We run spray booths at our customers' sites, own the equipment in them and pay for its upkeep. We want a compact six-axis spray painting arm that takes over from hand spraying of small parts.

1. We will take 200 a year. It should be a mid-priced machine.
2. It carries 5 kg, centred 50 mm in front of its tool face, over its whole reach. Nominal reach is 707 mm from the base's turning axis to the wrist centre, within 5 mm.
3. Our gun brackets fit a tool face to ISO 9409-1-31.5-4-M5.
4. Our stands have four M10 threads at 160 × 200 mm (front to back × across) and two 6 mm dowels, 156 mm apart on the front bolt line. The base with its plugs in must stay within 460 × 260 mm.
5. It turns at least 150° each way at the base. The wrist bends at least 100° and turns the gun at least 300°, each way.
6. Base, shoulder and elbow move at 150°/s or more, the wrist at 200°/s or more. The gun's path repeats within 0.5 mm.
7. The supply is 230 V single phase, through a separate cabinet, with 1,300 W of motor power.
8. Two people lift it onto its stand: 35 kg at most.
9. It works in water-borne paint mist at 10 to 40 °C, under a throw-away fabric sleeve, and is wiped with thinner. The area is not explosive. Apart from the cables to the cabinet, none of the arm's own leads may lie in the mist; the gun's hoses run outside and need fixing points.
10. If power fails, it holds its pose with 1.5 times the load in hand. It restarts without a reference run.
11. If control fails, the joints stop before any lead is harmed.
12. Our fitters replace any worn drive part on site, with hand tools and without rewiring.

# The design

## Stretched level, the shoulder decides

The worst pose is the arm stretched level. The upper arm is 330 mm long. The forearm is 335 mm, offset 30 mm, so 336 mm from elbow to wrist centre. With the shoulder 40 mm ahead of the turning axis, reach is 40 + 330 + 336 = 706 mm.

The payload weighs 49 N and hangs 153 mm beyond the wrist centre.

- Shoulder: 49 N × 0.819 m = 40 N m. The arm's own weight brings it to about 103 N m (estimate).
- Elbow: 49 N × 0.489 m = 24 N m, about 42 N m with forearm and wrist (estimate).
- Wrist bend and forearm roll: 49 N × 0.153 m = 7.5 N m, say 8.

## Where drives and leads share the joints

The leads must stay out of the mist, so they run inside. That settles most of the layout.

| Choice | Taken | Rejected, and why |
|---|---|---|
| Leads | through hollow joints | along the outside: they lie in the mist |
| Shoulder, elbow, wrist | forks: reducer in one cheek, ball bearing in the other | reducer alone: J1's 204 N m peak tilts a single bearing. Across the shoulder fork's span of about 120 mm it is a pair of 1.7 kN |
| J1 motor | upright in the base, 1:1 belt | on the axis: it blocks the bore for the leads |
| J3 motor | midway down the upper arm, 1:1 belt | on the axis: 79 mm across its corners, it does not enter the far sleeve's 62 mm bore, through which six leads pass |
| Reducers | strain wave | planetary with 5 arc-minutes of play: 0.00145 × 809 mm = 1.2 mm at the tool face |

J2's motor does sit on its axis, inside an 84 mm sleeve, and the leads pass between motor and sleeve. J4 and J5 have belts. J6's motor drives directly inside the wrist.

## Torque and speed, axis by axis

Rated torque is motor torque × ratio × 0.65, capped by what the reducer permits. For J2, 1.27 N m × 160 × 0.65 = 132 N m.

| Axis | Motor, reducer | Needs, N m | Rated / peak, N m | Brake at joint, N m | Speed |
|---|---|---|---|---|---|
| J1 | 400 W, size 25, 100:1 | no gravity load | 83 / 204 | 131 | 180°/s |
| J2 | 400 W, size 25, 160:1 | 103 | 132 / 229 | 208 | 180°/s |
| J3 | 200 W, size 20, 160:1 | 42 | 64 / 120 | 209 | 180°/s |
| J4 | 100 W, size 17, 100:1 | 8 | 21 / 60 | 32 | 225°/s |
| J5 | 100 W, size 14, 100:1 | 8 | 14 / 36 | 32 | 225°/s |
| J6 | 100 W, size 14, 80:1 | centred load | 7.7 / 16 | 26 | 360°/s |

The fastest motor is J3's: 30 rpm × 161 = 4,830 rpm, against 6,000 allowed. That is above the rated 3,000 rpm, so continuous torque at full speed needs a test. J2 lifts the level arm at 150°/s with 103 N m × 2.62 / 0.65 = 415 W from a 400 W motor: it can do so only briefly, and mean torque over a spray cycle must be worked out before release.

## Second bearings that must not fight the reducers

The reducer alone locates each link. In the far cheek, the bearing ring that stands still against the load slides on its journal and keeps 0.3 mm off its shoulder. The aluminium sleeves of J2 and J3 grow more than the steel rings, so they start with 0.05 mm of play. At J2 this lasts for 0.05 / (90 × 11.5 × 10⁻⁶) = 48 K; a ring bored 0.02 mm small, within its tolerance, leaves 29 K. The outer rings are bonded, because a warm aluminium hub would lose a press fit.

## Five joints to thread

Each motor has a power lead of 5 mm and an encoder lead of 4 mm. Ten of them and an earth lead rise through J1. Clips or ties on both sides of each joint keep pull off the plugs.

J2 swings through 200°, so its bundle crosses the axis and bends like a knee. Two horns on a printed guide hold it to a 40 mm radius, 8 lead diameters. Its free middle may come down to about 35 mm (estimate, to be tested). At J5 the two leads for J6 form a coil. No lead passes J6, so J6 needs no stop.

One board in the base gathers the encoder leads and shares a backup cell, which is changed through a lid on the deck.

## Stops behind the controller's limits

J1 to J5 have stops 2 to 3° beyond their limits.

- **J1:** a tapered steel pin meets a steel block at 63 mm radius. The drive's peak gives 204 / 0.063 = 3.2 kN. Where the 12 mm pin enters the turret that is 3,240 N × 27.3 mm / 170 mm³ = 520 MPa, under the 750 MPa at which tempered 42CrMo4 yields. A runaway bends the pin, and it is renewed.
- **J2, J5:** polyurethane buffers.
- **J3:** a dog screw runs in a groove between two plugs.
- **J4:** a steel shoe lies between two plugs. At an estimated 2 kN its 6 mm tooth sees 2,000 N × 2.75 mm / 21.2 mm³ = 260 MPa.

## Pieces for 200 arms a year

| Pieces | Material | Process | What it asks of the shape |
|---|---|---|---|
| Base, turret, upper arm, elbow housing and cap, forearm, wrist body | aluminium A356 | sand cast, T6, milled, painted | walls about 5.5 mm, 1.5° draft, 3 mm stock on machined faces |
| Six side covers | ABS | moulded, two-pack paint against thinner | 3 mm walls, every feature drawn one way |
| J2 and J3 sleeves, J4 shaft, pulleys and their caps, wrist cap, J6 adapter | aluminium 6061-T6 | turned | fits made in one chucking |
| Wrist nose, tool flange, J5 sleeve, idler stud | stainless steel 303 | turned | round sections |
| Motor plates | steel S235 | laser cut | slots to tighten the belts |
| Other plates, clip bracket | aluminium 5052 | laser cut; bracket bent | flat blanks |
| Stop pin, block, shoe | 42CrMo4 | turned or milled from tempered bar | no later hardening |
| Gaskets | closed-cell sponge | laser cut | flat |
| Cable tubes; cable guide | acetal; PA12 | turned; sintered from powder | smooth bores; no tool needed |

Die-casting tools would be spread over too few arms, and billets would mostly become chips. The openings through which the cores leave serve afterwards for drives and leads, and covers, plates and plugs close them.

Bought parts are servos with brakes and absolute encoders, reducers, bearings, belts, seals, connectors, clips and buffers.

## Building it, and opening it again

Work goes from the base upward: J1's drive, turret, upper arm, elbow, forearm, wrist. Each belted motor goes in with its plate and belt as one unit. The harness follows, then the covers. A 3 mm gauge pin sets each axis's zero.

J3's and J5's motors and belts lie behind screwed covers. J2's motor comes out through its sleeve, once the ties are cut and the cable guide, which is threaded on the leads, is out. J1's and J4's belts and reducers surround the harness, and so do the second bearings of J2 to J5. The output screws of J2's, J3's and J5's reducers are reached from the far side, where the leads run.

The brakes sit in the motors, so the arm drops once J2's motor, or J3's motor or belt, is off, and the gun can swing down once J4's or J5's motor or belt is. The gun must come off first, and a prop that carries upper arm and forearm during this work must be worked out and supplied; it may ask for seats on the castings.

## Check against the brief

| Need | Verdict |
|---|---|
| 200 a year, mid price | processes suit the volume; not costed |
| 5 kg | met for static load: J2 103 of 132 N m, the others with more in hand |
| Reach 707 ± 5 mm | met, 706 mm |
| Tool face | met: four M5 on 31.5 mm, 40 mm pilot, 20 mm recess |
| Stand pattern | met: bolt holes at 160 × 200 mm, 6 mm dowel holes 156 mm apart |
| 460 × 260 mm | met: 406 mm over the plugs, 228 mm over the feet, without the cables' bend |
| Ranges | met: J1 ±170°, J5 ±120°, J6 ±360° |
| Speeds | met by gearing, 180 and 225°/s; torque at speed to be worked out and tested |
| Repeat within 0.5 mm | to be tested |
| 230 V, 1,300 W | met: 2 × 400 + 200 + 3 × 100 W |
| 35 kg | not shown: about 32 kg, from adding up the links, is too close for an estimate; every piece must be added up, with earth lead and prop seats, and the arm is to be weighed |
| 10 to 40 °C | to be tested; J2's second bearing keeps its play up to 29 K above the temperature at fitting, so its sleeve's heat beside the motor must be worked out |
| Paint mist, thinner | no own lead outside but the cabinet cables, M5 threads for the hoses; sealing to be tested, as are painted ABS and rubber against thinner |
| Hold at 1.5 times | met: J2 208 / 103 = 2.0, J3 to J5 about 4 or more |
| No reference run | met while the backup cell lasts: about 2,400 mAh / (6 × 0.03 mA) = 13,000 h switched off |
| Stops spare the leads | not shown: the blows at full speed on the stops of J1, J2, J3 and J5 must be worked out, then tested |
| Upkeep | not shown: lives of reducers, belts and moving leads must be worked out |
| Repair without rewiring | **missed** for J1's and J4's belts, the reducers of J1 to J5 and the second bearings of J2 to J5: leads must be drawn back; **missed** too for J2's and J3's motors and J3's belt until there is a prop, because the arm would drop; whether the motors of J1, J2 and J4 come out without rewiring is to be tested. With the leads inside the joints I see no cheap cure. Question to the buyer: may the fitters unplug leads and thread them again for these parts? |

Other weak spots stay open:

- A crash of J3 into its lower stop, with J4 turned near 115°, can mark a forearm cover: the upper arm's recess must be deepened, or J3's stop moved in.
- The reducers' lengths must be confirmed on the supplier's drawings before patterns and moulds are cut.
## A link that can turn live, an arm that can drop

Links beyond the turret are earthed only through their motors' leads. If an earth core breaks in a joint, a motor fault can make the link live, so a separate earth lead must run on from the turret to every link as far as the wrist; upper arm, elbow housing, forearm and wrist body each need a thread for its lug, and clips, guide, tubes and J5's coil must be checked for the thicker bundle.

The model that follows has neither this earth lead nor any provision for the prop. Both hold up its release, and so do the buyer's answer on repairs and the points left open above.

design.py (build123d, millimetres) builds the pieces and their assembly, and ends with product, the parts list, where each made piece names the folder of its shop programs. Its other words: bodies: what moves as one, the first standing still; joins: how the copies of a body hold; joints: a tree, each at 0 in the pose drawn; stops: copies that meet at the end of a range; couples: gears, screws, belts and cables; cables: drawn only; order: each copy with the way it comes from, and how far; show: about six seconds of the product at work; stands: false if it is held, hung or bolted down; mounted: what a wall, door or bench holds; in_place: wound, tied or threaded where it sits; yearly: how many are made in a year; spec: the ratings, loads, sizes and flows of such a product; drives: what moves each axis; tools: tool points with their payload; unit: two parts of one bought reducer or screw. Part 1 of 4:

FILE: design.py
"""Six-axis spray painting arm: 707 mm reach, 5 kg payload."""

import functools
import math
from bisect import bisect
from itertools import accumulate
from typing import NamedTuple

from build123d import *


UP, DOWN = Vector(0, 0, 1), Vector(0, 0, -1)
FAR, NEAR = Vector(0, 1, 0), Vector(0, -1, 0)  # drives lie on the near side, the harness on the far side
FRONT, BACK = Vector(1, 0, 0), Vector(-1, 0, 0)
ORIGIN = Vector(0, 0, 0)

# ---------------------------------------------------------------- axes
SHOULDER_OFFSET, SHOULDER_HEIGHT = 40, 400
UPPER_ARM, ELBOW_OFFSET, FOREARM, WRIST = 330, 30, 335, 103
SHOULDER = Vector(SHOULDER_OFFSET, 0, SHOULDER_HEIGHT)  # origin of turret and upper arm
ELBOW = SHOULDER + UP * UPPER_ARM  # origin of the elbow housing
CENTRE = ELBOW + Vector(FOREARM, 0, ELBOW_OFFSET)  # origin of forearm and wrist
RANGES = {"J1": (-170, 170), "J2": (-80, 120), "J3": (-140, 60), "J4": (-170, 170), "J5": (-120, 120), "J6": (-360, 360)}
OVERRUN = 3  # degrees from the controller's limit to a stop
J2_STOPS, J3_STOPS, J4_STOPS = ((RANGES[axis][0] - OVERRUN, RANGES[axis][1] + OVERRUN) for axis in ("J2", "J3", "J4"))
J1_STOPS, J5_STOPS = (-172.5, 172.5), (-122, 122)

# ---------------------------------------------------------------- shop sizes
WALL, STOCK, DRAFT = 5.5, 3, 1.5  # cast wall, machining allowance, degrees
PRINT = 14  # how far a core stands out into the sand
PLAY = 0.04  # off a pilot's diameter
SLEEVE_PLAY, BEARING_FIT = 0.06, 0.01  # off a sleeve's pilot; on a k5 journal
BOND = 0.04  # on a bearing seat, for retaining compound: a warm aluminium hub would lose a press fit on steel
SLIDE, FLOAT = 0.03, 0.3  # a second bearing's ring under standing load slides, and keeps off its shoulder, so that the reducer alone locates the link
LEAD = 0.5  # lead-in chamfer
EDGE_BREAK = 0.4  # the chamfer mill takes this off the faced outer edges of base, upper arm, elbow housing and forearm
PITCH = {2.5: 0.45, 3: 0.5, 4: 0.7, 5: 0.8, 8: 1.25, 16: 2}
TAP_DRILL = {2.5: 2.05, 3: 2.5, 4: 3.3, 5: 4.2, 8: 6.8, 16: 14}
CLEAR = {2.5: 2.9, 3: 3.4, 4: 4.5, 5: 5.5, 10: 11}
HEAD = {2.5: 4.5, 3: 5.5, 4: 7, 5: 8.5}  # ISO 4762
KEY = {2.5: 2, 3: 2.5, 4: 3, 5: 4}
SUNK_HEAD = 2.24  # ISO 10642, times the thread
THIN_PLATE, THICK_PLATE, HEAVY_PLATE, STRIP = 3.04, 4.76, 6.35, 1.52
GASKET, SQUEEZED = 1.5, 1  # self-adhesive closed-cell sponge; the covers' feet and the plates' shim rings set the squeeze
SHIM_RING, SMALL_SHIM_RING = (4, 8, SQUEEZED), (3, 6, SQUEEZED)  # DIN 988
WASHER = {4: (4.3, 9, 0.8), 5: (5.3, 10, 1)}  # ISO 7089
CORD, GROOVE_DEPTH, GROOVE_WIDTH = 1.5, 1.2, 2.1  # O-rings
ZERO_PIN, ZERO_DEPTH = 3, 4  # at an axis's zero a gauge pin goes through the one link into the other
ZERO_PLUG = (5, 3, 5, 0.7)  # shuts a zero hole afterwards: head across and high, stem long and oversize
PLUG_RIB = 0.5  # how far a blanking plug's two sealing ribs are squeezed
DOWEL = (4, 10)  # ISO 2338


class Seat(NamedTuple):
    """A round recess with its mouth at `at`, open toward `way`."""
    at: Vector
    way: Vector
    d: float
    depth: float
    lead: float = LEAD

    @property
    def floor(self):
        return self.at - self.way * self.depth

    @property
    def cored(self):
        return round(self.d - 2 * STOCK)


class Holes(NamedTuple):
    """Like holes with their mouths at `spots`, open toward `way`."""
    spots: list
    way: Vector
    d: float
    depth: float
    kind: str = "clear"  # clear, tapped (blind), tapped through, flat, point, reamed (blind), reamed through, sunk


class Slot(NamedTuple):
    """A milled slot with round ends along a line or arc, open toward `way`."""
    path: Edge
    way: Vector
    width: float
    depth: float

    @property
    def wall(self):
        r, path = self.width / 2, self.path
        left, right = ([path @ t + self.way.cross(path % t) * side * r for t in (0, 0.5, 1)] for side in (1, -1))
        sides = [Edge.make_line(a, c) if path.geom_type == GeomType.LINE else Edge.make_three_point_arc(a, b, c) for a, b, c in (left, right)]
        return Wire(sides + [Edge.make_three_point_arc(left[-t], path @ t + (path % t) * (2 * t - 1) * r, right[-t]) for t in (0, 1)])


class Buffer(NamedTuple):
    """Polyurethane on a steel foot with a threaded stud."""
    d: float
    height: float
    screw: float
    stud: float
    dome: float


J2_BUFFER, J5_BUFFER = Buffer(25, 15, 8, 10, 2), Buffer(10, 12, 4, 6, 5)


def frame(at, way):
    return Plane(at, x_dir=FAR if abs(way.X) > 0.1 else FRONT, z_dir=way)


def bearing_to(degrees):
    """A direction in the arm's plane, counted from the front upward."""
    return Vector(math.cos(math.radians(degrees)), 0, math.sin(math.radians(degrees)))


def on_flank(bearing, out, along):
    """A point in the arm's plane: so far out toward the bearing, and so far along it to the left."""
    return bearing_to(bearing) * out + bearing_to(bearing + 90) * along


def arc(at, way, radius, start, end):
    return Edge.make_circle(radius, frame(at, way), start, end)


def zero_hole(at, way, through=0):
    return Holes([at], way, ZERO_PIN, through or ZERO_DEPTH, "reamed through" if through else "reamed")


def zero_notch(at, way):
    """At J4's zero the gauge pin lies across the seam, in a notch of each link."""
    side = FAR.rotate(Axis.X, 30)  # beside the web that the stop bears on
    return Slot(Edge.make_line(at + side * (NECK_R + 3), at + side * (NECK_R - 0.5)), way, 3.175, 6)


def ring(at, way, pcd, count, start=None):
    """Points on a bolt circle; without a start they straddle the frame's x axis."""
    turns = [math.radians((180 / count if start is None else start) + 360 * k / count) for k in range(count)]
    return [frame(at, way).from_local_coords((pcd / 2 * math.cos(t), pcd / 2 * math.sin(t), 0)) for t in turns]


def shifted(spots, by):
    return [p + by for p in spots]


def four(a, b):
    return [(a, b), (-a, b), (-a, -b), (a, -b)]


# ---------------------------------------------------------------- bought units
class Reducer(NamedTuple):
    """Hat-type strain wave unit with crossed roller bearing; z = 0 is the outer ring's face on the output side."""
    size: int
    ratio: int
    d: float
    pcd: float
    count: int
    thick: float
    out_d: float
    out_pcd: float
    out_count: int
    proud: float
    screw: float
    bore: float
    shaft: float
    shaft_screw: float
    stub: float
    hub_d: float = 0  # the hub on the output face holds the hollow shaft's front bearing and seal
    hub: float = 0

    @property
    def shaft_pcd(self):
        return (self.bore + self.shaft) / 2


R1 = Reducer(25, 100, 110, 102, 12, 26, 85, 77, 16, 16, 4, 29, 40, 3, 18)
R2 = R1._replace(ratio=160, thick=R1.thick - THICK_PLATE, bore=14, shaft=26, stub=0)
R3 = Reducer(20, 160, 90, 84, 12, 25, 70, 62, 16, 14.5, 3, 21, 30, 3, 5, 50, 7)  # 51.5 long
R4 = Reducer(17, 100, 80, 74, 12, 23, 60, 54, 12, 13, 3, 19, 25, 0, 12, 45, 8.5)  # 56.5 long; no threads in the shaft's end
R5 = Reducer(14, 100, 70, 64, 8, 20.5, 50, 44, 8, 12.5, 3, 14, 20, 0, 12, 36, 7.5)  # 52.5 long; likewise
R6 = Reducer(14, 80, 55, 49, 6, 25, 40, 13, 6, 0, 3, 8, 16, 3, 0)  # flat cup type; z = 0 is its back face
R6_PILOT, R6_DOWEL_PCD, GENERATOR_WEB = 7, 30, 3
REDUCER_THREAD, WAY = 12, 5  # depth of the output's threads; room round the output, bored in line with the far cheek


class Motor(NamedTuple):
    """AC servo with brake and encoder; z = 0 is the flange face, the shaft points to +z."""
    square: float
    pilot: float
    pcd: float
    screw: float
    flange: float
    shaft: float
    reach: float
    shoulder: float
    key: float
    end_screw: float
    stator: float
    brake: float
    encoder: float
    socket: float
    pilot_height: float
    seal: tuple = ()  # the maker's oil seal on the shaft's journal: bore, outside, width

    @property
    def length(self):
        return self.stator + self.brake + self.encoder


M400 = Motor(60, 50, 70, 5, 7, 14, 30, 4, 5, 5, 73, 34, 23, 8, 3, (17, 30, 5))
M200 = M400._replace(stator=58.5, seal=())
M100 = Motor(40, 30, 46, 4, 5, 8, 25, 3.5, 3, 3, 46, 22, 30, 6, 2.5)
M100_SHORT = M100._replace(reach=18, seal=(11, 22, 4))  # J6's, an item of its own

BEARINGS = {"6818": (90, 115, 13), "6814": (70, 90, 10), "6810": (50, 65, 7), "6800": (10, 19, 5)}
J4_BEARING, J4_SEAL, J6_SEAL = "6814", (75, 90, 6), (40, 56, 5)


class Belt(NamedTuple):
    """HTD 5M drive, 1:1."""
    teeth: int
    width: float
    centres: float

    @property
    def d(self):
        return round(self.teeth * BELT_PITCH / math.pi - 2 * PITCH_LINE, 2)

    @property
    def face(self):
        return self.width + 2

    @property
    def track(self):
        """Between the flanges of the motor's pulley, which keep the belt off the reducer's screw heads."""
        return self.width + 1


BELT_PITCH, PITCH_LINE, BELT_BACK, TOOTH_DEPTH, TOOTH_GAP = 5, 0.57, 1.7, 2.16, 3.2
B1, B3, B4, B5 = Belt(32, 9, 65), Belt(32, 9, 170), Belt(24, 6, 70), Belt(24, 6, 140)
PULLEY_FLANGE, PULLEY_RIM, PULLEY_OVER, CAP_SPIGOT = 1.5, 2.5, 2.5, 2
COLLAR_TEETH, COLLAR_LIP = B4._replace(width=10), 1  # J4's and J5's pulleys sit over the reducer's shaft, up to a lip
SET_SCREW, SET_SCREW_LENGTH = 3, {R4: 3, R5: 5}  # ISO 4026; they end under the roots of the teeth
SLOT_TRAVEL = 4
J1_SLOTS, J3_SLOTS, WRIST_SLOTS = four(14, 41), four(40, 7), four(7, 29)  # along and across the belt
TONGUE_HOLE, TONGUE_WIDTH = (26, -12), 36  # on the wrist motor plate, for the elbow's clip

# ---------------------------------------------------------------- covers
# An outline is a chain of circles (x, z, radius) joined by tangents, anticlockwise; a hollow has a negative radius.
SHOULDER_LINE = [(0, 0, 68), (-108, -48, -40), (-104, -108, 12), (-81, -167, 35), (14, -186, 14), (108, -112, -80)]
SHOULDER_TOP = [*SHOULDER_LINE[:3], (-81, -155, 35), (-2, -146, 14), (96, -135, -80)]  # the near cover falls to its foot and front in broad facets
ARM_LINE = [(0, 0, 65), (18, -130, 130), (-60, -212, 20), (-18.5, -202, 24), (226, -190, -220)]
FOREARM_LINE = [(0, 0, 56), (-188, 45, 9), (-211, 0, 8), (-187, -42, 9), (-105, -547, -500)]
SHOULDER_SCREWS = [(34, 52.5), (-55.5, 29), (-108, -110), (-96, -190), (18, -190), (21, -100)]
ARM_SCREWS = [(25, 52), (-56, 16), (-105, -128), (-62, -225), (-2, -196), (24, -79)]
FOREARM_SCREWS = [(-211, 0), (-125, 47.5), (-47, 48.5), (31, 38), (31, -38), (-47, -44), (-104, -40.5), (-54, 0)]
ARM_RIM, FOREARM_RIM = 76, 59  # half widths at the gaskets
RIM_WIDTH, EAR, COVER_WALL, PANEL_DEPTH, COVER_BORE = 7, 5, 3, 1.5, 6
CROWN = [(0, 0), (0.06, 0.3), (0.21, 0.58), (0.45, 0.82), (0.73, 0.955), (1, 1)]  # shares of inset and height
SHOULDER_CROWN, ARM_CROWN, FOREARM_CROWN = (23, 34), (23, 39), (19, 27)  # inset, height
HARNESS_CROWN = (16, 42)  # the far shoulder cover is fuller, for the harness across the end of J2's motor
HARNESS_WEBS, ARM_WEBS = [(21, -193), (24, -100), (-111, -111)], [(0.5, -196.5)]  # they join pillars to a wall close by
COVER_SEAT, COVER_HOLE, COVER_FOOT = 12, 3.4, 6
FOREARM_PANELS = [[(-125, 2, 19), (-178, 17, 5), (-178, -11, 5)], [(0, 0, 33), (-72, 14, 18), (-70, -5, 14)]]


def on_rim(points, half, way):
    return Holes([Vector(x, 0, z) + way * half for x, z in points], way, 3, 9.5, "tapped")


# ---------------------------------------------------------------- base
BASE_R, BASE_BACK, BASE_HEIGHT, BASE_CORNER, BASE_BEVEL = 87, -130, 184, 8, 3
DECK, DECK_HOLE = 7, 70
BASE_LINE = [(0, 0, BASE_R), (BASE_BACK - 6, BASE_R - BASE_CORNER, BASE_CORNER), (BASE_BACK - 6, BASE_CORNER - BASE_R, BASE_CORNER)]
BASE_ROOM = [(0, 0, BASE_R - WALL), (-112, BASE_R - WALL - 10, 10), (-112, WALL + 10 - BASE_R, 10)]
BOTTOM_LINE = [(0, 0, 81), (-113, 70, 11), (-113, -70, 11)]
BOTTOM_DEPTH, BOTTOM_LEDGE, FOOT_HEIGHT = 5, 11, 13
FOOT_X, FOOT_Y, FOOT_WIDTH = (55, -105), 100, 30  # four M10 bolts at 160 x 200
foot_holes = Holes([Vector(x, y, 0) for x in FOOT_X for y in (FOOT_Y, -FOOT_Y)], DOWN, CLEAR[10], FOOT_HEIGHT)
foot_seats = Holes(shifted(foot_holes.spots, UP * (FOOT_HEIGHT + 8)), UP, 22, 10, "flat")
foot_chamfers = Holes(foot_seats.spots, UP, 24, 5.5, "point")  # a long drill's point breaks the seats' edges, which no chamfer mill reaches
foot_dowels = Holes([Vector(FOOT_X[0], y, 0) for y in (78, -78)], DOWN, 6, 7, "reamed")
bottom_holes = Holes([Vector(x, s * y, BOTTOM_DEPTH) for x, y in ((65, 38), (-8, 75.5), (-85, 75.5), (-118.5, 40)) for s in (1, -1)], DOWN, 3, FOOT_HEIGHT - BOTTOM_DEPTH, "tapped through")
j1_seat = Seat(UP * BASE_HEIGHT, UP, R1.d, 3)
j1_ring_holes = Holes(ring(j1_seat.floor, UP, R1.pcd, R1.count), UP, R1.screw, 8, "tapped through")
J1_FACE = j1_seat.floor + UP * R1.thick
J1_BELT = j1_seat.floor.Z - R1.stub + 5 - B1.face  # lower edge of the teeth
J1_MOTOR = Vector(-B1.centres, 0, J1_BELT + B1.face - PULLEY_OVER - M400.reach)
j1_plate_holes = Holes([J1_MOTOR + Vector(x, y, HEAVY_PLATE) for x, y in J1_SLOTS], DOWN, 5, 12, "tapped")
# J1's stop: a tough steel pin in the turret meets a block in the deck. It holds the drive's peak; a runaway bends it 3 mm, and it is renewed
STOP_RADIUS, STOP_FOOT, STOP_BLADE, STOP_SCREWS = 63, (40, 11, 8), (8, 6), 26  # foot: long, wide, deep; blade: thick, high
STOP_PIN, STOP_TIP, STOP_COLLAR, STOP_FREE, STOP_SEAT = 12, 8, (15, 2), 29.5, 30
STOP_AT = Vector(STOP_RADIUS, 0, BASE_HEIGHT)
stop_pocket = Slot(Edge.make_line(*(STOP_AT + way * (STOP_FOOT[0] - STOP_FOOT[1]) / 2 for way in (NEAR, FAR))), UP, STOP_FOOT[1] + PLAY, STOP_FOOT[2])
stop_threads = Holes([STOP_AT + Vector(0, s * STOP_SCREWS / 2, -stop_pocket.depth) for s in (1, -1)], UP, 4, 8, "tapped through")
J1_ZERO = 94  # radius
base_zero = zero_hole(Vector(-J1_ZERO, 0, BASE_HEIGHT), UP)
PANEL_Z, PANEL_SIZE, PANEL_WINDOW = 95, (165, 162), (138, 134)
panel_holes = Holes([Vector(BASE_BACK, y, PANEL_Z + z) for y in (76, -76) for z in (74, 0, -74)], BACK, 4, 10, "tapped through")
LID_X, LID_SIZE, LID_WINDOW, LID_CORE = -111, (28, 156), (20, 84), (16, 80)
lid_holes = Holes([Vector(LID_X, y, BASE_HEIGHT) for y in (68, -68)], UP, 4, DECK, "tapped through")
HOLDER_SCREWS, HOLDER_SIZE = 70, (17, 78, 16)
BOARD_SIZE, BOARD_THICK, BOARD_X, STANDOFF = (64, 84), 1.6, 14, 10
BOARD_HOLES, BOARD_HOLE, BOARD_CORNER = four(27, 37), 3.2, 2
ENCODER_PLUGS = dict(zip((6, 1, 2, 5, 3, 4), [(x, y) for x in (-14, -2, 10) for y in (-11, 11)]))  # by axis
TRUNK_PLUG, BATTERY_PLUG = (24, 0), (-25, 22)


class Plug(NamedTuple):
    """Heavy rectangular connector: bulkhead housing, hood with top entry, two levers and a gland."""
    z: float
    long: float
    wide: float
    housing: float
    hood: float
    holes: tuple
    cutout: tuple
    gland: float
    neck: float
    nut: float


POWER_PLUG = Plug(136, 120, 45, 29, 102, (130, 32), (112, 35), 66, 9, 42)  # size 24B
SIGNAL_PLUG = POWER_PLUG._replace(z=53, hood=71, gland=54, neck=42, nut=38)

# ---------------------------------------------------------------- turret
J1_AXIS = Vector(-SHOULDER_OFFSET, 0, -SHOULDER_HEIGHT)  # the foot's centre, seen from the shoulder
SKIRT = BASE_HEIGHT + 2 - SHOULDER_HEIGHT
DRUM = [(89, SKIRT - 8), (91, -165), (90, -132), (82, -104), (62, -84)]  # radius, height
TURRET_GAP, TURRET_FLOOR, ROOF, ROOF_HOLE = 56, 62, -80, 88
TURRET_WINDOW, SKIRT_ROOM, SKIRT_FLATS = (-82, 4, -160, -110), 163, 71
ZERO_LUG = (100, 16, SKIRT + 10, 18)  # reach from J1's axis, width, underside, height
SKIRT_TAB, RIM_EDGE = (-9, 14, 86), SKIRT + 11  # x, width, reach; the near rim is faced down to this height
turret_zero = zero_hole(Vector(J1_AXIS.X - J1_ZERO, 0, ZERO_LUG[2] - 0.5), DOWN, ZERO_LUG[3] + 0.5)  # from under the lug's draft
stop_pin_hole = Holes([Vector(J1_AXIS.X - STOP_RADIUS, 0, SKIRT - 0.5 + STOP_FREE)], DOWN, STOP_PIN, STOP_SEAT, "reamed through")
roof_seat = Seat(Vector(J1_AXIS.X, 0, ROOF + 2), UP, ROOF_HOLE, WALL + 3, 0)  # in a raised, faced boss, from which water runs off
ROOF_BOSS = ROOF_HOLE + 10
j1_pilot = Seat(J1_AXIS + J1_FACE + UP * (R1.proud - 4), DOWN, R1.out_d, 4)
j1_tube_seat = Seat(j1_pilot.floor, DOWN, 62, 3, 0)
j1_way = Seat(j1_tube_seat.floor, DOWN, 56, 7, 0)
j1_head_seat = Seat(j1_way.floor + UP * STOCK, UP, 88, STOCK, 0)
j1_out_holes = Holes(ring(j1_pilot.floor, DOWN, R1.out_pcd, R1.out_count), DOWN, CLEAR[4], 10)
j2_seat = Seat(NEAR * 69, NEAR, R2.d, 3)
j2_way = Seat(j2_seat.floor, NEAR, R2.out_d + WAY + 1, 10, 0)  # in the far cheek it lets the sleeve's journal pass
j2_ring_holes = Holes(ring(j2_seat.floor, NEAR, R2.pcd, R2.count), NEAR, R2.screw, 10, "tapped through")


class Sleeve(NamedTuple):
    """Hollow stub on the far cheek that carries a joint's second bearing and lets the harness through."""
    bearing: str
    hub: float  # half width of the inner link
    cheek: float  # inner face of the cheek
    face: float
    step: float
    bore: float
    flange: float
    thick: float
    pcd: float
    count: int
    screw: float
    slide: float  # off the journal; one of aluminium still slides in its ring when 45 K warmer

    @property
    def pad(self):
        return Seat(FAR * (self.face + STOCK), FAR, self.flange + 2, STOCK, 0)

    @property
    def pilot(self):
        return Seat(FAR * self.face, FAR, self.step, self.face - self.cheek)

    @property
    def holes(self):
        return Holes(ring(FAR * self.face, FAR, self.pcd, self.count), FAR, self.screw, self.face - self.cheek, "tapped through")

    @property
    def seat(self):
        _, outside, width = BEARINGS[self.bearing]
        return Seat(FAR * self.hub, FAR, outside + BOND, width)


# ---------------------------------------------------------------- upper arm
ARM_HUB_R, ARM_HUB, ARM_GAP, ARM_FLOOR = 65, 54, 61, 66
TRUNK_LINE = [(0, 0, 58), (-28, 184, 32), (-60, 150, 32)]
TRUNK_SIDES = [(0, -1), (22, 0), (40, 4), (49, 10), (52, 17)]  # y, inset
ARM_ROOT = [(0, 0, 65), (18, -130, 130), (-54, -226, 20), (-16, -218, 22), (226, -190, -220)]  # the fork, where it meets the trunk
CROTCH_LINE = [(0, 0, 120), (-112, -62, 46)]
CROTCH_PRINT = [(x, z, 3) for x, z in ((80, 78), (-50, 78), (-135, -100), (-120, -140), (35, -140), (80, -30))]
# A cored recess under the crotch, from cheek to cheek, lets the forearm's covers come down to J3's stop however J4 stands
CROTCH_RECESS = [(39, -105, 4), (9, -105, 4), (25, -154, 20), (21, -182, 4), (39, -182, 4)]
TOP = UP * UPPER_ARM
S2 = Sleeve("6818", ARM_HUB, TURRET_GAP, 64, j2_way.d, 84, 110, 4, 100, 6, 4, 0.05)
j2_pilot = Seat(NEAR * ARM_HUB, NEAR, R2.out_d, 4)
j2_motor_pilot = Seat(j2_pilot.floor, NEAR, M400.pilot, 11, 0)
j2_motor_seat = Seat(j2_motor_pilot.floor + FAR * STOCK, FAR, 90, STOCK, 0)
j2_pilot_groove = Seat(j2_motor_seat.floor, FAR, M400.pilot + 2 * GROOVE_WIDTH, GROOVE_DEPTH, 0)  # for the O-ring under the motor's flange
j2_out_holes = Holes(ring(j2_pilot.floor, NEAR, R2.out_pcd, R2.out_count), NEAR, CLEAR[4], j2_motor_pilot.depth)
j2_head_seats = Holes(ring(j2_motor_seat.floor, FAR, R2.out_pcd, R2.out_count), FAR, 7.5, 4.5, "flat")
j2_motor_holes = Holes(ring(j2_pilot.floor, NEAR, M400.pcd, 4), NEAR, M400.screw, j2_motor_pilot.depth, "tapped through")
guide_thread = Holes([j2_motor_seat.floor + FRONT * 34.5], FAR, 4, 7, "tapped")
J2_ZERO = bearing_to(250) * 59.5
cheek_zero, hub_zero = zero_hole(j2_seat.at + J2_ZERO, NEAR, -j2_seat.at.Y - TURRET_GAP), zero_hole(j2_pilot.at + J2_ZERO, NEAR)
# J2's stops: a buffer on the trunk's back lands on a pad of the turret, and the trunk's front on a buffer on the turret
TRUNK_R, TRUNK_FRONT, TRUNK_BACK = TRUNK_LINE[0][2], 16.7, 192.5  # the flanks' distance from J2, and their bearings
FRONT_LEVER, BACK_LEVER, BACK_SEAT = 59, -110, TRUNK_R - 1
LANDING_SIDES = [(0, 0), (14, 0.4), (30, 3.5), (46, 12)]  # y, inset: the pad fades into the turret's back
FRONT_STOP, BACK_STOP = TRUNK_FRONT - J2_STOPS[1], TRUNK_BACK - J2_STOPS[0]
arm_buffer = Holes([on_flank(TRUNK_BACK, BACK_SEAT, BACK_LEVER)], bearing_to(TRUNK_BACK), J2_BUFFER.screw, J2_BUFFER.stud + 2, "tapped through")
turret_buffer = Holes([on_flank(FRONT_STOP, TRUNK_R + 1 + J2_BUFFER.height, FRONT_LEVER)], -bearing_to(FRONT_STOP), J2_BUFFER.screw, J2_BUFFER.stud + 2, "tapped")
j3_seat = Seat(TOP + NEAR * 71.5, NEAR, R3.d, 3)
j3_way = Seat(j3_seat.floor, NEAR, R3.out_d + WAY, 7.5, 0)
j3_ring_holes = Holes(ring(j3_seat.floor, NEAR, R3.pcd, R3.count), NEAR, R3.screw, j3_way.depth, "tapped through")
J3_BELT = R3.thick + R3.screw - j3_seat.floor.Y  # inner edge of the teeth, clear of the reducer's screw heads
J3_LEAN = 17
J3_ALONG = Vector(math.sin(math.radians(J3_LEAN)), 0, math.cos(math.radians(J3_LEAN)))
J3_MOTOR = Plane(TOP - J3_ALONG * B3.centres + NEAR * (J3_BELT + B3.face - PULLEY_OVER - M200.reach), x_dir=J3_ALONG, z_dir=NEAR)
j3_plate_holes = Holes([J3_MOTOR.from_local_coords((x, y, 0)) for x, y in J3_SLOTS], NEAR, 5, 10, "tapped")
J3_WINDOW = (-34, 34, -41, 33, 8)  # milled round the motor: along and across the belt, corner
# J3's stop: a dog point in the cheek runs in a groove of the elbow's hub, and meets a polyurethane plug at each end
DOG_SCREW, DOG_D, DOG_LENGTH, DOG_PROUD = (16, 20), 12, 8, 1.5  # ISO 4028
DOG_RADIUS, DOG_BEARING, PLUG_D, PLUG_HEIGHT = 55, 270 - J3_LEAN, 13, 7
dog_hole = Holes([j3_seat.at + bearing_to(DOG_BEARING) * DOG_RADIUS], NEAR, DOG_SCREW[0], -j3_seat.at.Y - ARM_GAP, "tapped through")
J3_ZERO = bearing_to(20) * 53
arm_zero = zero_hole(j3_seat.at + J3_ZERO, NEAR, dog_hole.depth)

# ---------------------------------------------------------------- elbow housing
NECK_R, ELBOW_BACK, ELBOW_FRONT, ELBOW_HUB = 58, -70, 97.5, 59
NEAR_HUB_R, FAR_HUB_R = 65, 52
J4_AXIS = UP * ELBOW_OFFSET
# x, half width, bottom, top, fullness of the belly, height of the widest line
ELBOW_ROWS = [(-77, 56.5, -89, 86.5, 3.2, 30), (-50, 58, -91, 88, 3.2, 30), (0, 58, -90, 88, 3.2, 30), (42, 58, -80, 88, 3.1, 30), (65, 58, -67, 88, 2.8, 30),
              (80, 58, -51, 88, 2.4, 30), (88, 58, -34, 88, 2.1, 30), (93, 58, -28, 88, 2, 30), (104, 58, -28, 88, 2, 30)]
CAP_ROWS = [(-67, 57.4, -90.4, 87.6, 3.2, 30), (-73, 56.4, -88.4, 85.4, 3.2, 29), (-89, 49, -74, 70, 2.9, 20), (-104, 35, -53, 46, 2.5, 6), (-112, 19, -29, 21, 2.2, -2), (-115, 5, -10, 3, 2, -4)]
CAP_ROOM = [(-66, 52.5, -85.5, 82.6, 3.2, 30), (-73, 51.4, -83, 80, 3.2, 29), (-87, 44.5, -69, 65, 2.9, 20), (-100, 32, -50, 43, 2.5, 6), (-107.5, 18, -28, 20, 2.2, -2), (-110.5, 5, -10, 3, 2, -4)]
CAP_SEAT, ELBOW_WAY = 7, 44
S3 = Sleeve("6814", ELBOW_HUB, ARM_GAP, 68, j3_way.d, 62, 94, 4, 85, 6, 4, 0.05)
j3_pilot = Seat(NEAR * ELBOW_HUB, NEAR, R3.out_d, 5)
j3_out_holes = Holes(ring(j3_pilot.floor, NEAR, R3.out_pcd, R3.out_count), NEAR, CLEAR[3], 8)
j3_hub_way = Seat(j3_pilot.floor, NEAR, R3.hub_d + 1, j3_out_holes.depth, 0)
j3_head_seat = Seat(j3_pilot.floor + FAR * (j3_out_holes.depth + STOCK), FAR, 69, STOCK, 0)
PLUG_TURN = math.degrees((DOG_D + PLUG_D) / 2 / DOG_RADIUS)
j3_groove = Slot(arc(j3_pilot.at, NEAR, DOG_RADIUS, DOG_BEARING + J3_STOPS[0] - PLUG_TURN, DOG_BEARING + J3_STOPS[1] + PLUG_TURN), NEAR, PLUG_D + 0.1, PLUG_HEIGHT)
elbow_zero = zero_hole(j3_pilot.at + J3_ZERO, NEAR)
j4_bearing_seat = Seat(J4_AXIS + FRONT * ELBOW_FRONT, FRONT, BEARINGS[J4_BEARING][1] + SLIDE, 17.5)
# J4's stop keeps the harness from being wrung off: the tooth of a steel shoe runs in a groove of the neck. The shoe lies in a pocket of the forearm
# between two polyurethane plugs, which take an overrun at full speed (3.7 J) in about 4 mm and 2 kN
J4_STOP_RADIUS, J4_TOOTH = 51.5, (6, 5)  # across, high
SHOE_RADIUS, SHOE_SPAN, SHOE_HEIGHT, J4_PLUG = 49.5, 8, 10.5, (12, 10)  # span: degrees from its middle to the centre of each end
j4_groove = Slot(arc(j4_bearing_seat.at, FRONT, J4_STOP_RADIUS, 180 + J4_STOPS[0], 180 + J4_STOPS[1]), FRONT, J4_TOOTH[0] + 0.6, J4_TOOTH[1])
elbow_notch = zero_notch(j4_bearing_seat.at, FRONT)
j4_relief = Seat(j4_bearing_seat.floor, FRONT, BEARINGS[J4_BEARING][1] - 6, 3, 0)
j4_way = Seat(j4_relief.floor, FRONT, R4.out_d + 3, 7, 0)
j4_seat = Seat(j4_way.floor + BACK * 3, BACK, R4.d, 3, 0)
j4_ring_holes = Holes(ring(j4_relief.floor, FRONT, R4.pcd, R4.count), FRONT, R4.screw, j4_way.depth, "tapped through")
J4_BELT = 46  # front edge of the teeth; the belt passes between the reducer's screw heads
J4_MOTOR = Plane(J4_AXIS + Vector(J4_BELT - PULLEY_OVER - M100.reach, 0, -B4.centres), x_dir=UP, z_dir=FRONT)
j4_plate_holes = Holes([J4_MOTOR.from_local_coords((x, y, THICK_PLATE)) for x, y in WRIST_SLOTS], BACK, 4, 10, "tapped through")
cap_holes = Holes([Vector(ELBOW_BACK, s * y, z) for y, z in ((35, 65), (27, -75)) for s in (1, -1)], BACK, 4, 10.5, "tapped")
cap_screw_holes = Holes(cap_holes.spots, FRONT, CLEAR[4], CAP_SEAT)
cap_screw_seats = Holes(shifted(cap_holes.spots, BACK * (CAP_SEAT + 20)), BACK, 8, 20, "flat")
BOSS_AT, BOSS_FACE, BOSS_BLEND, TOP_BOSS = (86, 0), ELBOW_HUB, (26, 16, 8), (41, 18, 90.5)  # blend: diameter at foot and face, height
boss_holes = [Holes([Vector(BOSS_AT[0], 0, BOSS_AT[1]) + way * BOSS_FACE], way, 5, 8, "tapped") for way in (NEAR, FAR)]
top_boss_hole = Holes([Vector(TOP_BOSS[0], 0, TOP_BOSS[2])], UP, 5, 8, "tapped")  # for the gun's hoses

# ---------------------------------------------------------------- forearm
FOREARM_BACK = ELBOW_FRONT + 1 - FOREARM
FOREARM_GAP, FOREARM_FLOOR, CROTCH, CROTCH_HOLE = 38, 43, -78, 70
FOREARM_ROOT = [(0, 0, 56), (-193, 45, 9), (-220, 0, 8), (-192, -42, 9), (-105, -547, -500)]
NECK = [(NECK_R, FOREARM_BACK - 6), (58.6, -205), (56.5, -178), (48, -135)]  # radius, x
FOREARM_PAD = (-125, 68, 34, 60)  # x, length, width, height
pad_holes = Holes([Vector(FOREARM_PAD[0] + x, 0, FOREARM_PAD[3]) for x in (-20, 20)], UP, 5, 8, "tapped")  # for the gun's hoses
j4_pilot = Seat(FRONT * FOREARM_BACK, BACK, J4_SEAL[0], 3)
SHOE_WIDTH = J4_PLUG[0] - 0.2
POCKET_SPAN = SHOE_SPAN + math.degrees(SHOE_WIDTH / SHOE_RADIUS)  # the plugs pinch the shoe
shoe_pocket = Slot(arc(j4_pilot.at, BACK, SHOE_RADIUS, 180 - POCKET_SPAN, 180 + POCKET_SPAN), BACK, J4_PLUG[0] + 0.1, J4_PLUG[1])
crotch_seat = Seat(FRONT * (CROTCH + 1.5), FRONT, CROTCH_HOLE, WALL + 2.5, 0)  # in a faced boss
CROTCH_BOSS = CROTCH_HOLE + 5
forearm_notch = zero_notch(j4_pilot.at, BACK)
# J5's stops: the nose meets one of two buffers in the crotch
j5_buffers = Holes([Vector(CROTCH + 0.15, 0, z) for z in (44, -44)], FRONT, J5_BUFFER.screw, J5_BUFFER.stud + 1.5, "tapped")
j4_harness_way = Seat(j4_pilot.floor, BACK, 44, 8, 0)
j4_head_seat = Seat(j4_harness_way.floor + FRONT * STOCK, FRONT, 72, STOCK, 0)
SHAFT_PCD = 60
j4_out_holes = Holes(ring(j4_pilot.floor, BACK, SHAFT_PCD, 6, 0), BACK, CLEAR[5], j4_harness_way.depth)
j5_seat = Seat(NEAR * 49.5, NEAR, R5.d, 3)
j5_way = Seat(j5_seat.floor, NEAR, R5.out_d + WAY, 8.5, 0)
j5_ring_holes = Holes(ring(j5_seat.floor, NEAR, R5.pcd, R5.count), NEAR, R5.screw, j5_way.depth, "tapped through")
J5_ZERO = FRONT * 42
forearm_zero = zero_hole(j5_seat.at + J5_ZERO, NEAR, -j5_seat.at.Y - FOREARM_GAP)
J5_BELT = 69  # inner edge of the teeth; the belt passes between the reducer's screw heads
J5_MOTOR = Plane(Vector(-B5.centres, PULLEY_OVER + M100.reach - J5_BELT - B5.face, 0), x_dir=FRONT, z_dir=NEAR)
J5_PADS = 1 - FOREARM_GAP - J5_MOTOR.origin.Y  # their thickness
j5_plate_holes = Holes([J5_MOTOR.from_local_coords((x, y, 0)) for x, y in WRIST_SLOTS], NEAR, 4, J5_PADS, "tapped through")
IDLER_AT, IDLER_THROW, IDLER_STUD = (-92, 27), 1.5, 14
idler_hole = Holes([Vector(IDLER_AT[0] + IDLER_THROW, J5_MOTOR.origin.Y, IDLER_AT[1])], NEAR, 4, J5_PADS, "tapped through")

# ---------------------------------------------------------------- wrist
WRIST_HUB, WRIST_BARREL, WRIST_TUBE, WRIST_ROOM, WRIST_BACK, WRIST_FRONT = 36, 42, 35, 28, -49, 55
WRIST_WAY = 28
S5 = Sleeve("6810", WRIST_HUB, FOREARM_GAP, 45, j5_way.d, 42, 72, 3, 64, 4, 3, SLIDE)
j5_pilot = Seat(NEAR * WRIST_HUB, NEAR, R5.out_d, 2)
j5_out_holes = Holes(ring(j5_pilot.floor, NEAR, R5.out_pcd, R5.out_count), NEAR, CLEAR[3], 6)
j5_head_seats = Holes(shifted(j5_out_holes.spots, FAR * (j5_out_holes.depth + 4)), FAR, 6, 4, "flat")
j5_hub_way = Seat(j5_pilot.floor, NEAR, R5.hub_d + 0.4, 10, 0)
wrist_zero = zero_hole(j5_pilot.at + J5_ZERO, NEAR)
TIE_LUG, TIE_POST = (9, 5.5), (7, 30, 5)  # a lug beside J6's motor (wide, thick) carries a hexagon post (across flats, long, stud) out through the sleeve
tie_lug_face = Seat(S5.seat.floor, FAR, S5.seat.cored + 2, 1, 0)
tie_post_hole = Holes([tie_lug_face.floor + UP * 12], FAR, 4, TIE_LUG[1], "tapped through")
ADAPTER_D, ADAPTER_PCD, ADAPTER_SPIGOT, ADAPTER_FRONT = 66, 59, 2, 71
adapter_seat = Seat(FRONT * WRIST_FRONT, FRONT, 53.5, 31)
adapter_holes = Holes(ring(adapter_seat.at, FRONT, ADAPTER_PCD, 6, 45), FRONT, 2.5, 7.5, "tapped")
wrist_cap_seat = Seat(FRONT * WRIST_BACK, BACK, 2 * WRIST_ROOM, 8)
WRIST_CAP_PCD, WRIST_CAP = 63, 4
wrist_cap_holes = Holes(ring(wrist_cap_seat.at, BACK, WRIST_CAP_PCD, 4), BACK, 3, 7.5, "tapped")
J6_MOTOR, J6_BACK = WRIST_FRONT - ADAPTER_SPIGOT, 60
NOSE_D, NOSE_FRONT, NOSE_GAP, J6_ZERO = 64, 96.5, 0.2, 3  # the zero hole's distance from the reducer's face
# ISO 9409-1-31.5-4-M5: 6.5 of the pilot stand free, and 7 of the recess above the screw heads
FLANGE_D, FLANGE_PCD, FLANGE_RECESS, FLANGE_RECESS_DEPTH, FLANGE_DOWEL = 40, 31.5, 20, 10, 5

# ---------------------------------------------------------------- harness
# A lead has no jacket: its fine-stranded ETFE cores lie loose and greased in a braid, so that each takes a joint's twist as a slight bend.
POWER_LEAD, ENCODER_LEAD, EARTH_LEAD, LEAD_PITCH = 5, 4, 3, 5.2
CLIP_WIDTH, CLIP_WALL, CLIP_TAB, CLIP_TAIL = 9, 1.8, 1, 9
LUG_THICK, LUG_REACH, LUG_BARREL = 0.8, 13, 4.5
TIE_WIDTH, TIE_THICK = 3.6, 1
# J2's guide turns with the motor inside the sleeve. Its deck lies over the motor's end; the bundle crosses it on J2's axis, between two horns, and is tied beyond them.
GUIDE_R, GUIDE_WALL, GUIDE_SPAN, GUIDE_RIBS, GUIDE_LEG = S2.bore / 2 - 1, 1.5, (34, 69.5), (17, 2), (20, 3)  # ribs: off a flat's middle, thick; leg: wide, foot
BUNDLE_D, BUNDLE_Y, FLEX_RADIUS = 16.5, 103, 40  # the horns hold the bundle to 8 diameters of a power lead
GUIDE_DECK, DECK_WALL, HORN = (2.5, 20), (-160, 20), (3, 15, 70)  # thick, upper edge; bearings between which a wall carries it, each clear of a rib; thick, high, degrees
BUNDLE_TIES, THROAT = (10, 15), 7.5  # above J2's axis


class Clip(NamedTuple):
    """Rubber-lined P clip, DIN 3016, round a bundle of d: its screw stands at `at` with the head toward `way`, and the loop lies toward `side`."""
    at: Vector
    way: Vector
    side: Vector
    d: float

    @property
    def centre(self):
        return self.at + self.side * (self.d / 2 + CLIP_TAIL) + self.way * (self.d / 2 + CLIP_WALL)


def post_holes(way, *spots):
    return Holes(list(spots), way, 4, 9.5, "tapped")


# The clips stand in the frames of base, turret, upper arm, elbow housing and forearm.
TEN_LEADS, SIX_LEADS, FOUR_LEADS, TWO_LEADS = 16, 13, 10, 8  # each less than its leads packed tight (16.7, 13.3, 10.8, 9), so that the lining grips
CLIP_HEADING = 25  # of the bundle as it leaves the turret's clip
BASE_CLIP = Clip(Vector(-TEN_LEADS / 2 - CLIP_TAIL, -TEN_LEADS / 2 - CLIP_WALL, 105), FAR, FRONT, TEN_LEADS)
TURRET_CLIP = Clip(Vector(-57, 71, -180), FAR, bearing_to(CLIP_HEADING + 90), TEN_LEADS)
ARM_CLIP = Clip(TOP + Vector(-53, ARM_RIM, -100), FAR, bearing_to(-J3_LEAN), SIX_LEADS)
ELBOW_CLIP = Clip(J4_MOTOR.from_local_coords(TONGUE_HOLE), BACK, UP, SIX_LEADS)
ROOT_CLIP = Clip(Vector(J5_MOTOR.origin.X, FOREARM_RIM, 34), FAR, DOWN, FOUR_LEADS)
FOREARM_CLIP = Clip(Vector(-84, FOREARM_RIM, 26), FAR, DOWN, TWO_LEADS)
BRACKET_POST, BASE_EARTH = (Vector(BASE_CLIP.at.X, s * J1_SLOTS[0][1], j1_plate_holes.spots[0].Z) for s in (-1, 1))
TURRET_EARTH = Vector(0, TURRET_CLIP.at.Y, -178)
base_posts, turret_posts = post_holes(DOWN, BRACKET_POST, BASE_EARTH), post_holes(FAR, TURRET_CLIP.at, TURRET_EARTH)
arm_post, forearm_posts = post_holes(FAR, ARM_CLIP.at), post_holes(FAR, ROOT_CLIP.at, FOREARM_CLIP.at)
TIED_LEADS, TIED_AT = {"P6": (2.4, -6), "E6": (-2.2, -5.5)}, 26  # x and z from the wrist's post, and how far up it
J1_TUBE, J4_TUBE = (28, 25, 78, j1_tube_seat), (18, 15.5, 60, Seat(ORIGIN, DOWN, 36, 2, 0))  # outside, bore, length, seat of the flange


# ================================================================ modelling helpers
def outline(circles, inset=0.0, least=3):
    """The chain of arcs and tangents round the circles, moved inward by inset."""
    normals = []
    for (x0, y0, r0), (x1, y1, r1) in zip(circles, circles[1:] + circles[:1]):
        turn = math.atan2(y1 - y0, x1 - x0) - math.acos((r0 - r1) / math.hypot(x1 - x0, y1 - y0))
        normals.append(Vector(math.cos(turn), math.sin(turn)))
    arcs = []
    for (x, y, r), a, b in zip(circles, normals[-1:] + normals, normals):
        sense = math.copysign(1, r)
        sweep = sense * ((sense * (math.atan2(b.Y, b.X) - math.atan2(a.Y, a.X))) % math.tau)
        middle = a.rotate(Axis.Z, math.degrees(sweep / 2))
        radius = max(r - inset, least) if r > 0 else r - inset
        centre = Vector(x, y) - middle * (round(radius - r + inset, 6) / math.cos(sweep / 2))
        arcs.append([centre + n * radius for n in (a, middle, b)])
    return Wire([e for here, after in zip(arcs, arcs[1:] + arcs[:1]) for e in (Edge.make_three_point_arc(*here), Edge.make_line(here[2], after[0]))])


def box_line(x0, x1, y0, y1, r):
    return [(x1 - r, y1 - r, r), (x0 + r, y1 - r, r), (x0 + r, y0 + r, r), (x1 - r, y0 + r, r)]


def moved(circles, by):
    return [(x + by.X, z + by.Z, r) for x, z, r in circles]


def taper(length):
    return length * math.tan(math.radians(DRAFT))


def stack(levels, way=NEAR, ruled=False):
    """A loft across the arm through (circles, distance from the middle plane, inset)."""
    return Solid.make_loft([Plane.XZ.offset(-way.Y * y) * outline(circles, inset) for circles, y, inset in levels], ruled)


def slab(levels, ruled=True):
    """The same loft to both sides of the middle plane, which is the parting."""
    if ruled:
        return stack([(c, -y, i) for c, y, i in levels[:0:-1]] + levels, ruled=True)
    return stack(levels, NEAR).fuse(stack(levels, FAR))


def drafted(circles, half, inset=0.0):
    return slab([(circles, 0, inset - taper(half)), (circles, half, inset)])


def wedge(x0, x1, z0, z1, half):
    """A block whose four sides lean from the parting."""
    rims = [(y, taper(half - abs(y))) for y in (-half, 0, half)]
    return Solid.make_loft([Wire.make_polygon([(x0 - g, y, z0 - g), (x1 + g, y, z0 - g), (x1 + g, y, z1 + g), (x0 - g, y, z1 + g)]) for y, g in rims], True)


def block(x0, x1, y0, y1, z0, z1):
    return Solid.make_box(x1 - x0, y1 - y0, z1 - z0, Plane((x0, y0, z0)))


def rod(at, way, d, length):
    return Solid.make_cylinder(d / 2, length, frame(at, way))


def boss(at, way, d, length):
    """A drafted round, d across at its far end."""
    return Solid.make_cone(d / 2 + taper(length), d / 2, length, frame(at, way))


def turned(points):
    """The solid of revolution about Z of a half section (radius, z)."""
    return Solid.revolve(Face(Wire.make_polygon([(r, 0, z) for r, z in points])), 360, Axis.Z)


def flowing(points, inset=0.0):
    """The solid of revolution about Z under a smooth curve (radius, z)."""
    curve = [Vector(r - inset, 0, z) for r, z in points]
    ends = [curve[-1], UP * curve[-1].Z, UP * curve[0].Z, curve[0]]
    return Solid.revolve(Face(Wire([Edge.make_spline(curve), *Wire.make_polygon(ends, close=False).edges()])), 360, Axis.Z)


def egg(x, half, bottom, top, full, mid):
    """The elbow's section across X: an ellipse above its widest line, a fuller curve below."""
    edges = []
    for high, power in ((top - mid, 2), (bottom - mid, full)):
        turns = [k * math.pi / 400 for k in range(401)]
        fine = [Vector(x, half * math.copysign(abs(math.cos(t)) ** (2 / power), math.cos(t)), mid + high * (math.sin(t) ** (2 / power) if 0 < k < 400 else 0)) for k, t in enumerate(turns)]
        run = [0, *accumulate((b - a).length for a, b in zip(fine, fine[1:]))]
        spots = [(bisect(run, s := run[-1] * k / 12) - 1, s) for k in range(1, 12)]
        points = [fine[0], *(fine[i] + (fine[i + 1] - fine[i]) * ((s - run[i]) / (run[i + 1] - run[i])) for i, s in spots), fine[-1]]
        edges.append(Edge.make_spline(points, [UP * math.copysign(run[-1] / 12, way * high) for way in (1, -1)], parameters=list(range(13)), scale=False))
    return Wire(edges)


def eggs(rows, wall=0.0, count=20):
    """A smooth loft through the rows, taken at even steps; with a wall, the room inside."""
    if wall:
        near = [(rows[max(k - 1, 0)], rows[min(k + 1, len(rows) - 1)]) for k in range(len(rows))]
        rows = [(r[0], *(r[i] + s * wall * math.hypot(1, (b[i] - a[i]) / (b[0] - a[0])) for i, s in ((1, -1), (2, 1), (3, -1))), *r[4:]) for r, (a, b) in zip(rows, near)]
    steps = [math.hypot(b[0] - a[0], max(abs(v - u) for u, v in zip(a[1:4], b[1:4]))) for a, b in zip(rows, rows[1:])]
    rates = [[(v - u) / h for u, v in zip(a, b)] for a, b, h in zip(rows, rows[1:], steps)]
    slopes = [rates[0], *([2 * p * q / (p + q) if p * q > 0 else 0 for p, q in zip(a, b)] for a, b in zip(rates, rates[1:])), rates[-1]]
    sections = []
    for i in range(count):
        s, k = i * sum(steps) / (count - 1), 0
        while k < len(steps) - 1 and s > steps[k]:
            s, k = s - steps[k], k + 1
        t, h = s / steps[k], steps[k]
        sections.append(egg(*((1 + 2 * t) * (1 - t) ** 2 * a + t * (1 - t) ** 2 * h * p + t * t * (3 - 2 * t) * b + t * t * (t - 1) * h * q for a, b, p, q in zip(rows[k], rows[k + 1], slopes[k], slopes[k + 1]))))
    return Solid.make_loft(sections)


def point_of(d):
    """Length of a 118 degree drill point."""
    return d / 2 / math.tan(math.radians(59))


def drilled_depth(holes):
    """How deep the drill's full diameter goes under a blind thread or reamed hole."""
    return holes.depth + (3 * PITCH[holes.d] if holes.kind == "tapped" else 1)


def cut(*solids):
    add(list(solids), mode=Mode.SUBTRACT)


def keep(solid):
    add(solid, mode=Mode.INTERSECT)


def face_off(at, way, span=600):
    """Takes away the stock beyond a machined face."""
    cut(rod(at, way, span, 20))


def bore(*seats):
    for s in seats:
        r = s.d / 2
        mouth = [(r, -s.lead), (r + s.lead, 0)] if s.lead else []
        cut(frame(s.at, s.way) * turned([(0, -s.depth), (r, -s.depth), *mouth, (r + s.lead, STOCK), (0, STOCK)]))

def drill(*patterns):
    for h in patterns:
        r, end = h.d / 2, -h.depth
        if h.kind in ("tapped", "reamed"):
            core, deep = (TAP_DRILL[h.d] if h.kind == "tapped" else h.d - 0.2) / 2, -drilled_depth(h)
            section = [(0, deep - point_of(2 * core)), (core, deep), (core, end), (r, end), (r, 0)]
        elif h.kind == "flat":
            section = [(0, end), (r, end), (r, 0)]
        elif h.kind == "point":
            section = [(0, end - point_of(h.d)), (r, end), (r, 0)]
        elif h.kind == "sunk":
            head = SUNK_HEAD * h.d / 2 + 0.1
            section = [(0, end), (CLEAR[h.d] / 2, end), (CLEAR[h.d] / 2, CLEAR[h.d] / 2 - head), (head, 0)]
        else:
            section = [(0, end - 1.5), (r, end - 1.5), (r, 0)]
        tool = turned([*section, (0, 0)])
        cut(*(frame(p, h.way) * tool for p in h.spots))


def mill(*slots):
    cut(*(Solid.extrude(Face(s.wall), -s.way * s.depth) for s in slots))


def circles_at(*points, r=4):
    return [(p.X, p.Z, r) for p in points]


def bay(circles, screws, floor, rim, way, pads=()):
    """The hollow under a cover, less the ears for its screws and the pads (x, z, diameter, height) on its floor."""
    top = rim + STOCK + 1
    with BuildPart() as hollow:
        add(stack([(circles, floor, RIM_WIDTH + 3), (circles, floor + 2.5, RIM_WIDTH + 0.6), (circles, top, RIM_WIDTH - 0.3)], way, True))
        cut(*(boss(Vector(x, 0, z) + way * (floor - 1), way, 2 * EAR, top - floor + 2) for x, z in screws))
        for x, z, d, high in pads:
            cut(boss(Vector(x, 0, z) + way * (floor - 1), way, d, high - floor + 1))
    return hollow.part


def pads_under(holes, d):
    return [(p.X, p.Z, d, abs(p.Y) + STOCK) for p in holes.spots]


def spot_faces(holes, d):
    return Holes(shifted(holes.spots, holes.way * (STOCK + 1)), holes.way, d, STOCK + 1, "flat")


# ================================================================ castings
# Each is its skin (the pattern) less its core, then machined; all but the elbow cap are parted on the middle plane.
@functools.cache
def base_skin():
    with BuildPart() as skin:
        levels = ((-10, 0), (BASE_HEIGHT - BASE_BEVEL, 0), (BASE_HEIGHT + BASE_BEVEL * 1.5, BASE_BEVEL * 1.5))
        add(Solid.make_loft([Plane.XY.offset(z) * outline(BASE_LINE, inset) for z, inset in levels], True))
        for x in FOOT_X:
            add(drafted(box_line(x - FOOT_WIDTH / 2, x + FOOT_WIDTH / 2, -20, FOOT_HEIGHT + 2, 5), FOOT_Y + 14))
        keep(wedge(BASE_BACK - STOCK + 1, 2 * BASE_R, 1 - STOCK + 0.5, BASE_HEIGHT + STOCK - 1.5, FOOT_Y + 15))
    return skin.part


@functools.cache
def base_core():
    ceiling = BASE_HEIGHT - DECK
    with BuildPart() as core:
        with BuildSketch(Plane.XY.offset(FOOT_HEIGHT)):
            add(Face(outline(BASE_ROOM)))
        extrude(amount=ceiling - FOOT_HEIGHT)
        fillet(core.edges().group_by(Axis.Z)[-1], 4)
        cut(rod(UP * (j1_seat.floor.Z - j1_ring_holes.depth), UP, R1.d + 8, 20))
        cut(block(R1.d / 2 - 5, BASE_R, -STOP_FOOT[0] / 2 - 5, STOP_FOOT[0] / 2 + 5, stop_threads.spots[0].Z - stop_threads.depth, BASE_HEIGHT))
        cut(*(rod(p + DOWN * STOCK, UP, 13, 50) for p in j1_plate_holes.spots), *(rod(p + DOWN * STOCK, UP, 11, 50) for p in base_posts.spots))
        with BuildSketch(Plane.XY.offset(-30)):
            add(Face(outline(BOTTOM_LINE, BOTTOM_LEDGE)))
        extrude(amount=FOOT_HEIGHT + 31)
        add(rod(UP * (ceiling - 10), UP, DECK_HOLE, 50))
        with BuildSketch(Plane.XY.offset(ceiling - 10)), Locations((LID_X, 0)):
            RectangleRounded(*LID_CORE, 4)
        extrude(amount=50)
        with BuildSketch(Plane.YZ.offset(BASE_BACK + 15)), Locations((0, PANEL_Z)):
            RectangleRounded(*PANEL_WINDOW, 10)
        extrude(amount=-50)
        keep(wedge(BASE_BACK - STOCK - PRINT, 2 * BASE_R, -STOCK - PRINT, BASE_HEIGHT + STOCK + PRINT, BASE_R))
    return core.part


j1_plate_seats = spot_faces(j1_plate_holes._replace(spots=j1_plate_holes.spots + base_posts.spots), 15)
turret_post_seats, stop_pin_seat = spot_faces(turret_posts, 16), spot_faces(stop_pin_hole, STOP_COLLAR[0] + 1)
turret_buffer_seat, arm_buffer_seat = (Holes(shifted(h.spots, h.way * 8), h.way, J2_BUFFER.d + 1, 8, "flat") for h in (turret_buffer, arm_buffer))
lid_window = Plane((LID_X, 0, BASE_HEIGHT)) * outline(box_line(-LID_WINDOW[0] / 2, LID_WINDOW[0] / 2, -LID_WINDOW[1] / 2, LID_WINDOW[1] / 2, 5))
LID_DEPTH = 16
roof_face = Seat(roof_seat.at + UP * STOCK, UP, ROOF_BOSS + 2, STOCK, 0)


def make_base():
    with BuildPart() as part:
        add(base_skin())
        cut(base_core())
        face_off(ORIGIN, DOWN)
        face_off(UP * BASE_HEIGHT, UP)
        face_off(FRONT * BASE_BACK, BACK)
        with BuildSketch():
            add(Face(outline(BOTTOM_LINE)))
        extrude(amount=BOTTOM_DEPTH, mode=Mode.SUBTRACT)
        bore(j1_seat)
        mill(stop_pocket)
        cut(Solid.extrude(Face(lid_window), DOWN * LID_DEPTH))
        drill(foot_seats, foot_chamfers, foot_holes, foot_dowels, bottom_holes, j1_ring_holes, j1_plate_seats, j1_plate_holes, base_posts, stop_threads, base_zero, panel_holes, lid_holes)
    return part.part


@functools.cache
def turret_skin():
    half, pad = ARM_RIM + STOCK, J2_BUFFER.d / 2 + 3
    (reach, wide, low, high), (x, tab, out) = ZERO_LUG, SKIRT_TAB
    with BuildPart() as skin:
        add(flowing(DRUM).moved(Location((J1_AXIS.X, 0, 0))))
        keep(wedge(-200, 200, SKIRT - STOCK + 1, 0, half))
        add(drafted(SHOULDER_LINE, half, -0.4))
        add(drafted(box_line(J1_AXIS.X - reach, J1_AXIS.X - 80, low, low + high, 3), wide / 2))
        add(stack([(box_line(x - tab / 2, x + tab / 2, SKIRT - 1.5, RIM_EDGE - 1, 3), y, taper(y - out)) for y in (SKIRT_FLATS, out)]))
        rear, front = (on_flank(BACK_STOP, BACK_SEAT + J2_BUFFER.height + 8, BACK_LEVER + along) for along in (-5, 30))
        add(slab([(circles_at(front, rear, rear + Vector(-9, 0, -36), front + DOWN * 40, r=8), y, inset) for y, inset in LANDING_SIDES], ruled=False))
        seat = [on_flank(FRONT_STOP, TRUNK_R + J2_BUFFER.height + 3, FRONT_LEVER + s * (pad - 4)) for s in (1, -1)]
        add(drafted(circles_at(*seat, seat[1] + DOWN * 18, seat[0] + Vector(-4, 0, -32)), pad))
        cut(bay(SHOULDER_LINE, SHOULDER_SCREWS, TURRET_FLOOR, ARM_RIM, NEAR, [(0, 0, 125, -j2_seat.at.Y), (J2_ZERO.X, J2_ZERO.Z, 12, -j2_seat.at.Y)]))
        cut(bay(SHOULDER_LINE, SHOULDER_SCREWS, TURRET_FLOOR, ARM_RIM, FAR, [(0, 0, 125, S2.face + STOCK), *pads_under(turret_posts, 11)]))
    return skin.part


@functools.cache
def turret_core():
    floor, step = j1_pilot.floor.Z, SKIRT + 13
    axis = Vector(J1_AXIS.X, 0, 0)
    with BuildPart() as core:
        add(flowing(DRUM, WALL + 0.5).moved(Location(axis)))
        add(stack([(SHOULDER_LINE, y, WALL - 1) for y in (-70, 70)]) & block(-200, 200, -80, 80, floor + 2, 0))
        keep(block(-200, 200, -TURRET_GAP - 1, TURRET_GAP + 1, step - 4, ROOF - WALL - 1))
        cut(block(-200, 200, -80, 80, floor, floor + WALL + 0.5), rod(j1_pilot.at, UP, R1.out_d + 14, j1_head_seat.at.Z - j1_pilot.at.Z))
        add(rod(axis + UP * (SKIRT - 30), UP, SKIRT_ROOM, step - SKIRT + 30) & wedge(-200, 200, SKIRT - STOCK - PRINT, step - 1, SKIRT_FLATS))
        pin = stop_pin_hole.spots[0] + DOWN * 2
        cut(rod(pin, UP, 2 * STOP_PIN, STOP_SEAT + 2), block(axis.X - 95, pin.X, -WALL, WALL, pin.Z, pin.Z + STOP_SEAT + 2))
        cut(rod(turret_buffer.spots[0], -turret_buffer.way, 18, 21), rod(on_flank(BACK_STOP, BACK_SEAT + J2_BUFFER.height, BACK_LEVER), bearing_to(BACK_STOP), J2_BUFFER.d, 11))
        add(rod(j1_pilot.at + DOWN * 2, UP, j1_way.cored, 25))
        gap = box_line(-118, 85, ROOF + taper(TURRET_GAP), 85, 10)
        add(drafted(gap, TURRET_GAP))
        cut(rod(roof_seat.floor + UP, UP, ROOF_BOSS, roof_seat.depth + 1))
        add(rod(roof_seat.floor + DOWN * 5, UP, roof_seat.cored, 20))
        for way in (NEAR, FAR):  # the cheeks' inner edges are bevelled
            bevel = stack([(SHOULDER_LINE, TURRET_GAP - 2, 7), (SHOULDER_LINE, TURRET_GAP + 8, -3)], way)
            add(stack([(gap, TURRET_GAP - 1, 0.5), (gap, TURRET_GAP + 7, 1)], way) - bevel)
        add(boss(NEAR * 40, NEAR, j2_way.cored, 32 + PRINT))
        add(boss(FAR * 40, FAR, S2.pilot.cored, 28 + PRINT))
        for way in (NEAR, FAR):
            add(stack([(box_line(*TURRET_WINDOW, 18), y, taper(y - 50)) for y in (50, TURRET_FLOOR + PRINT)], way))
    return core.part
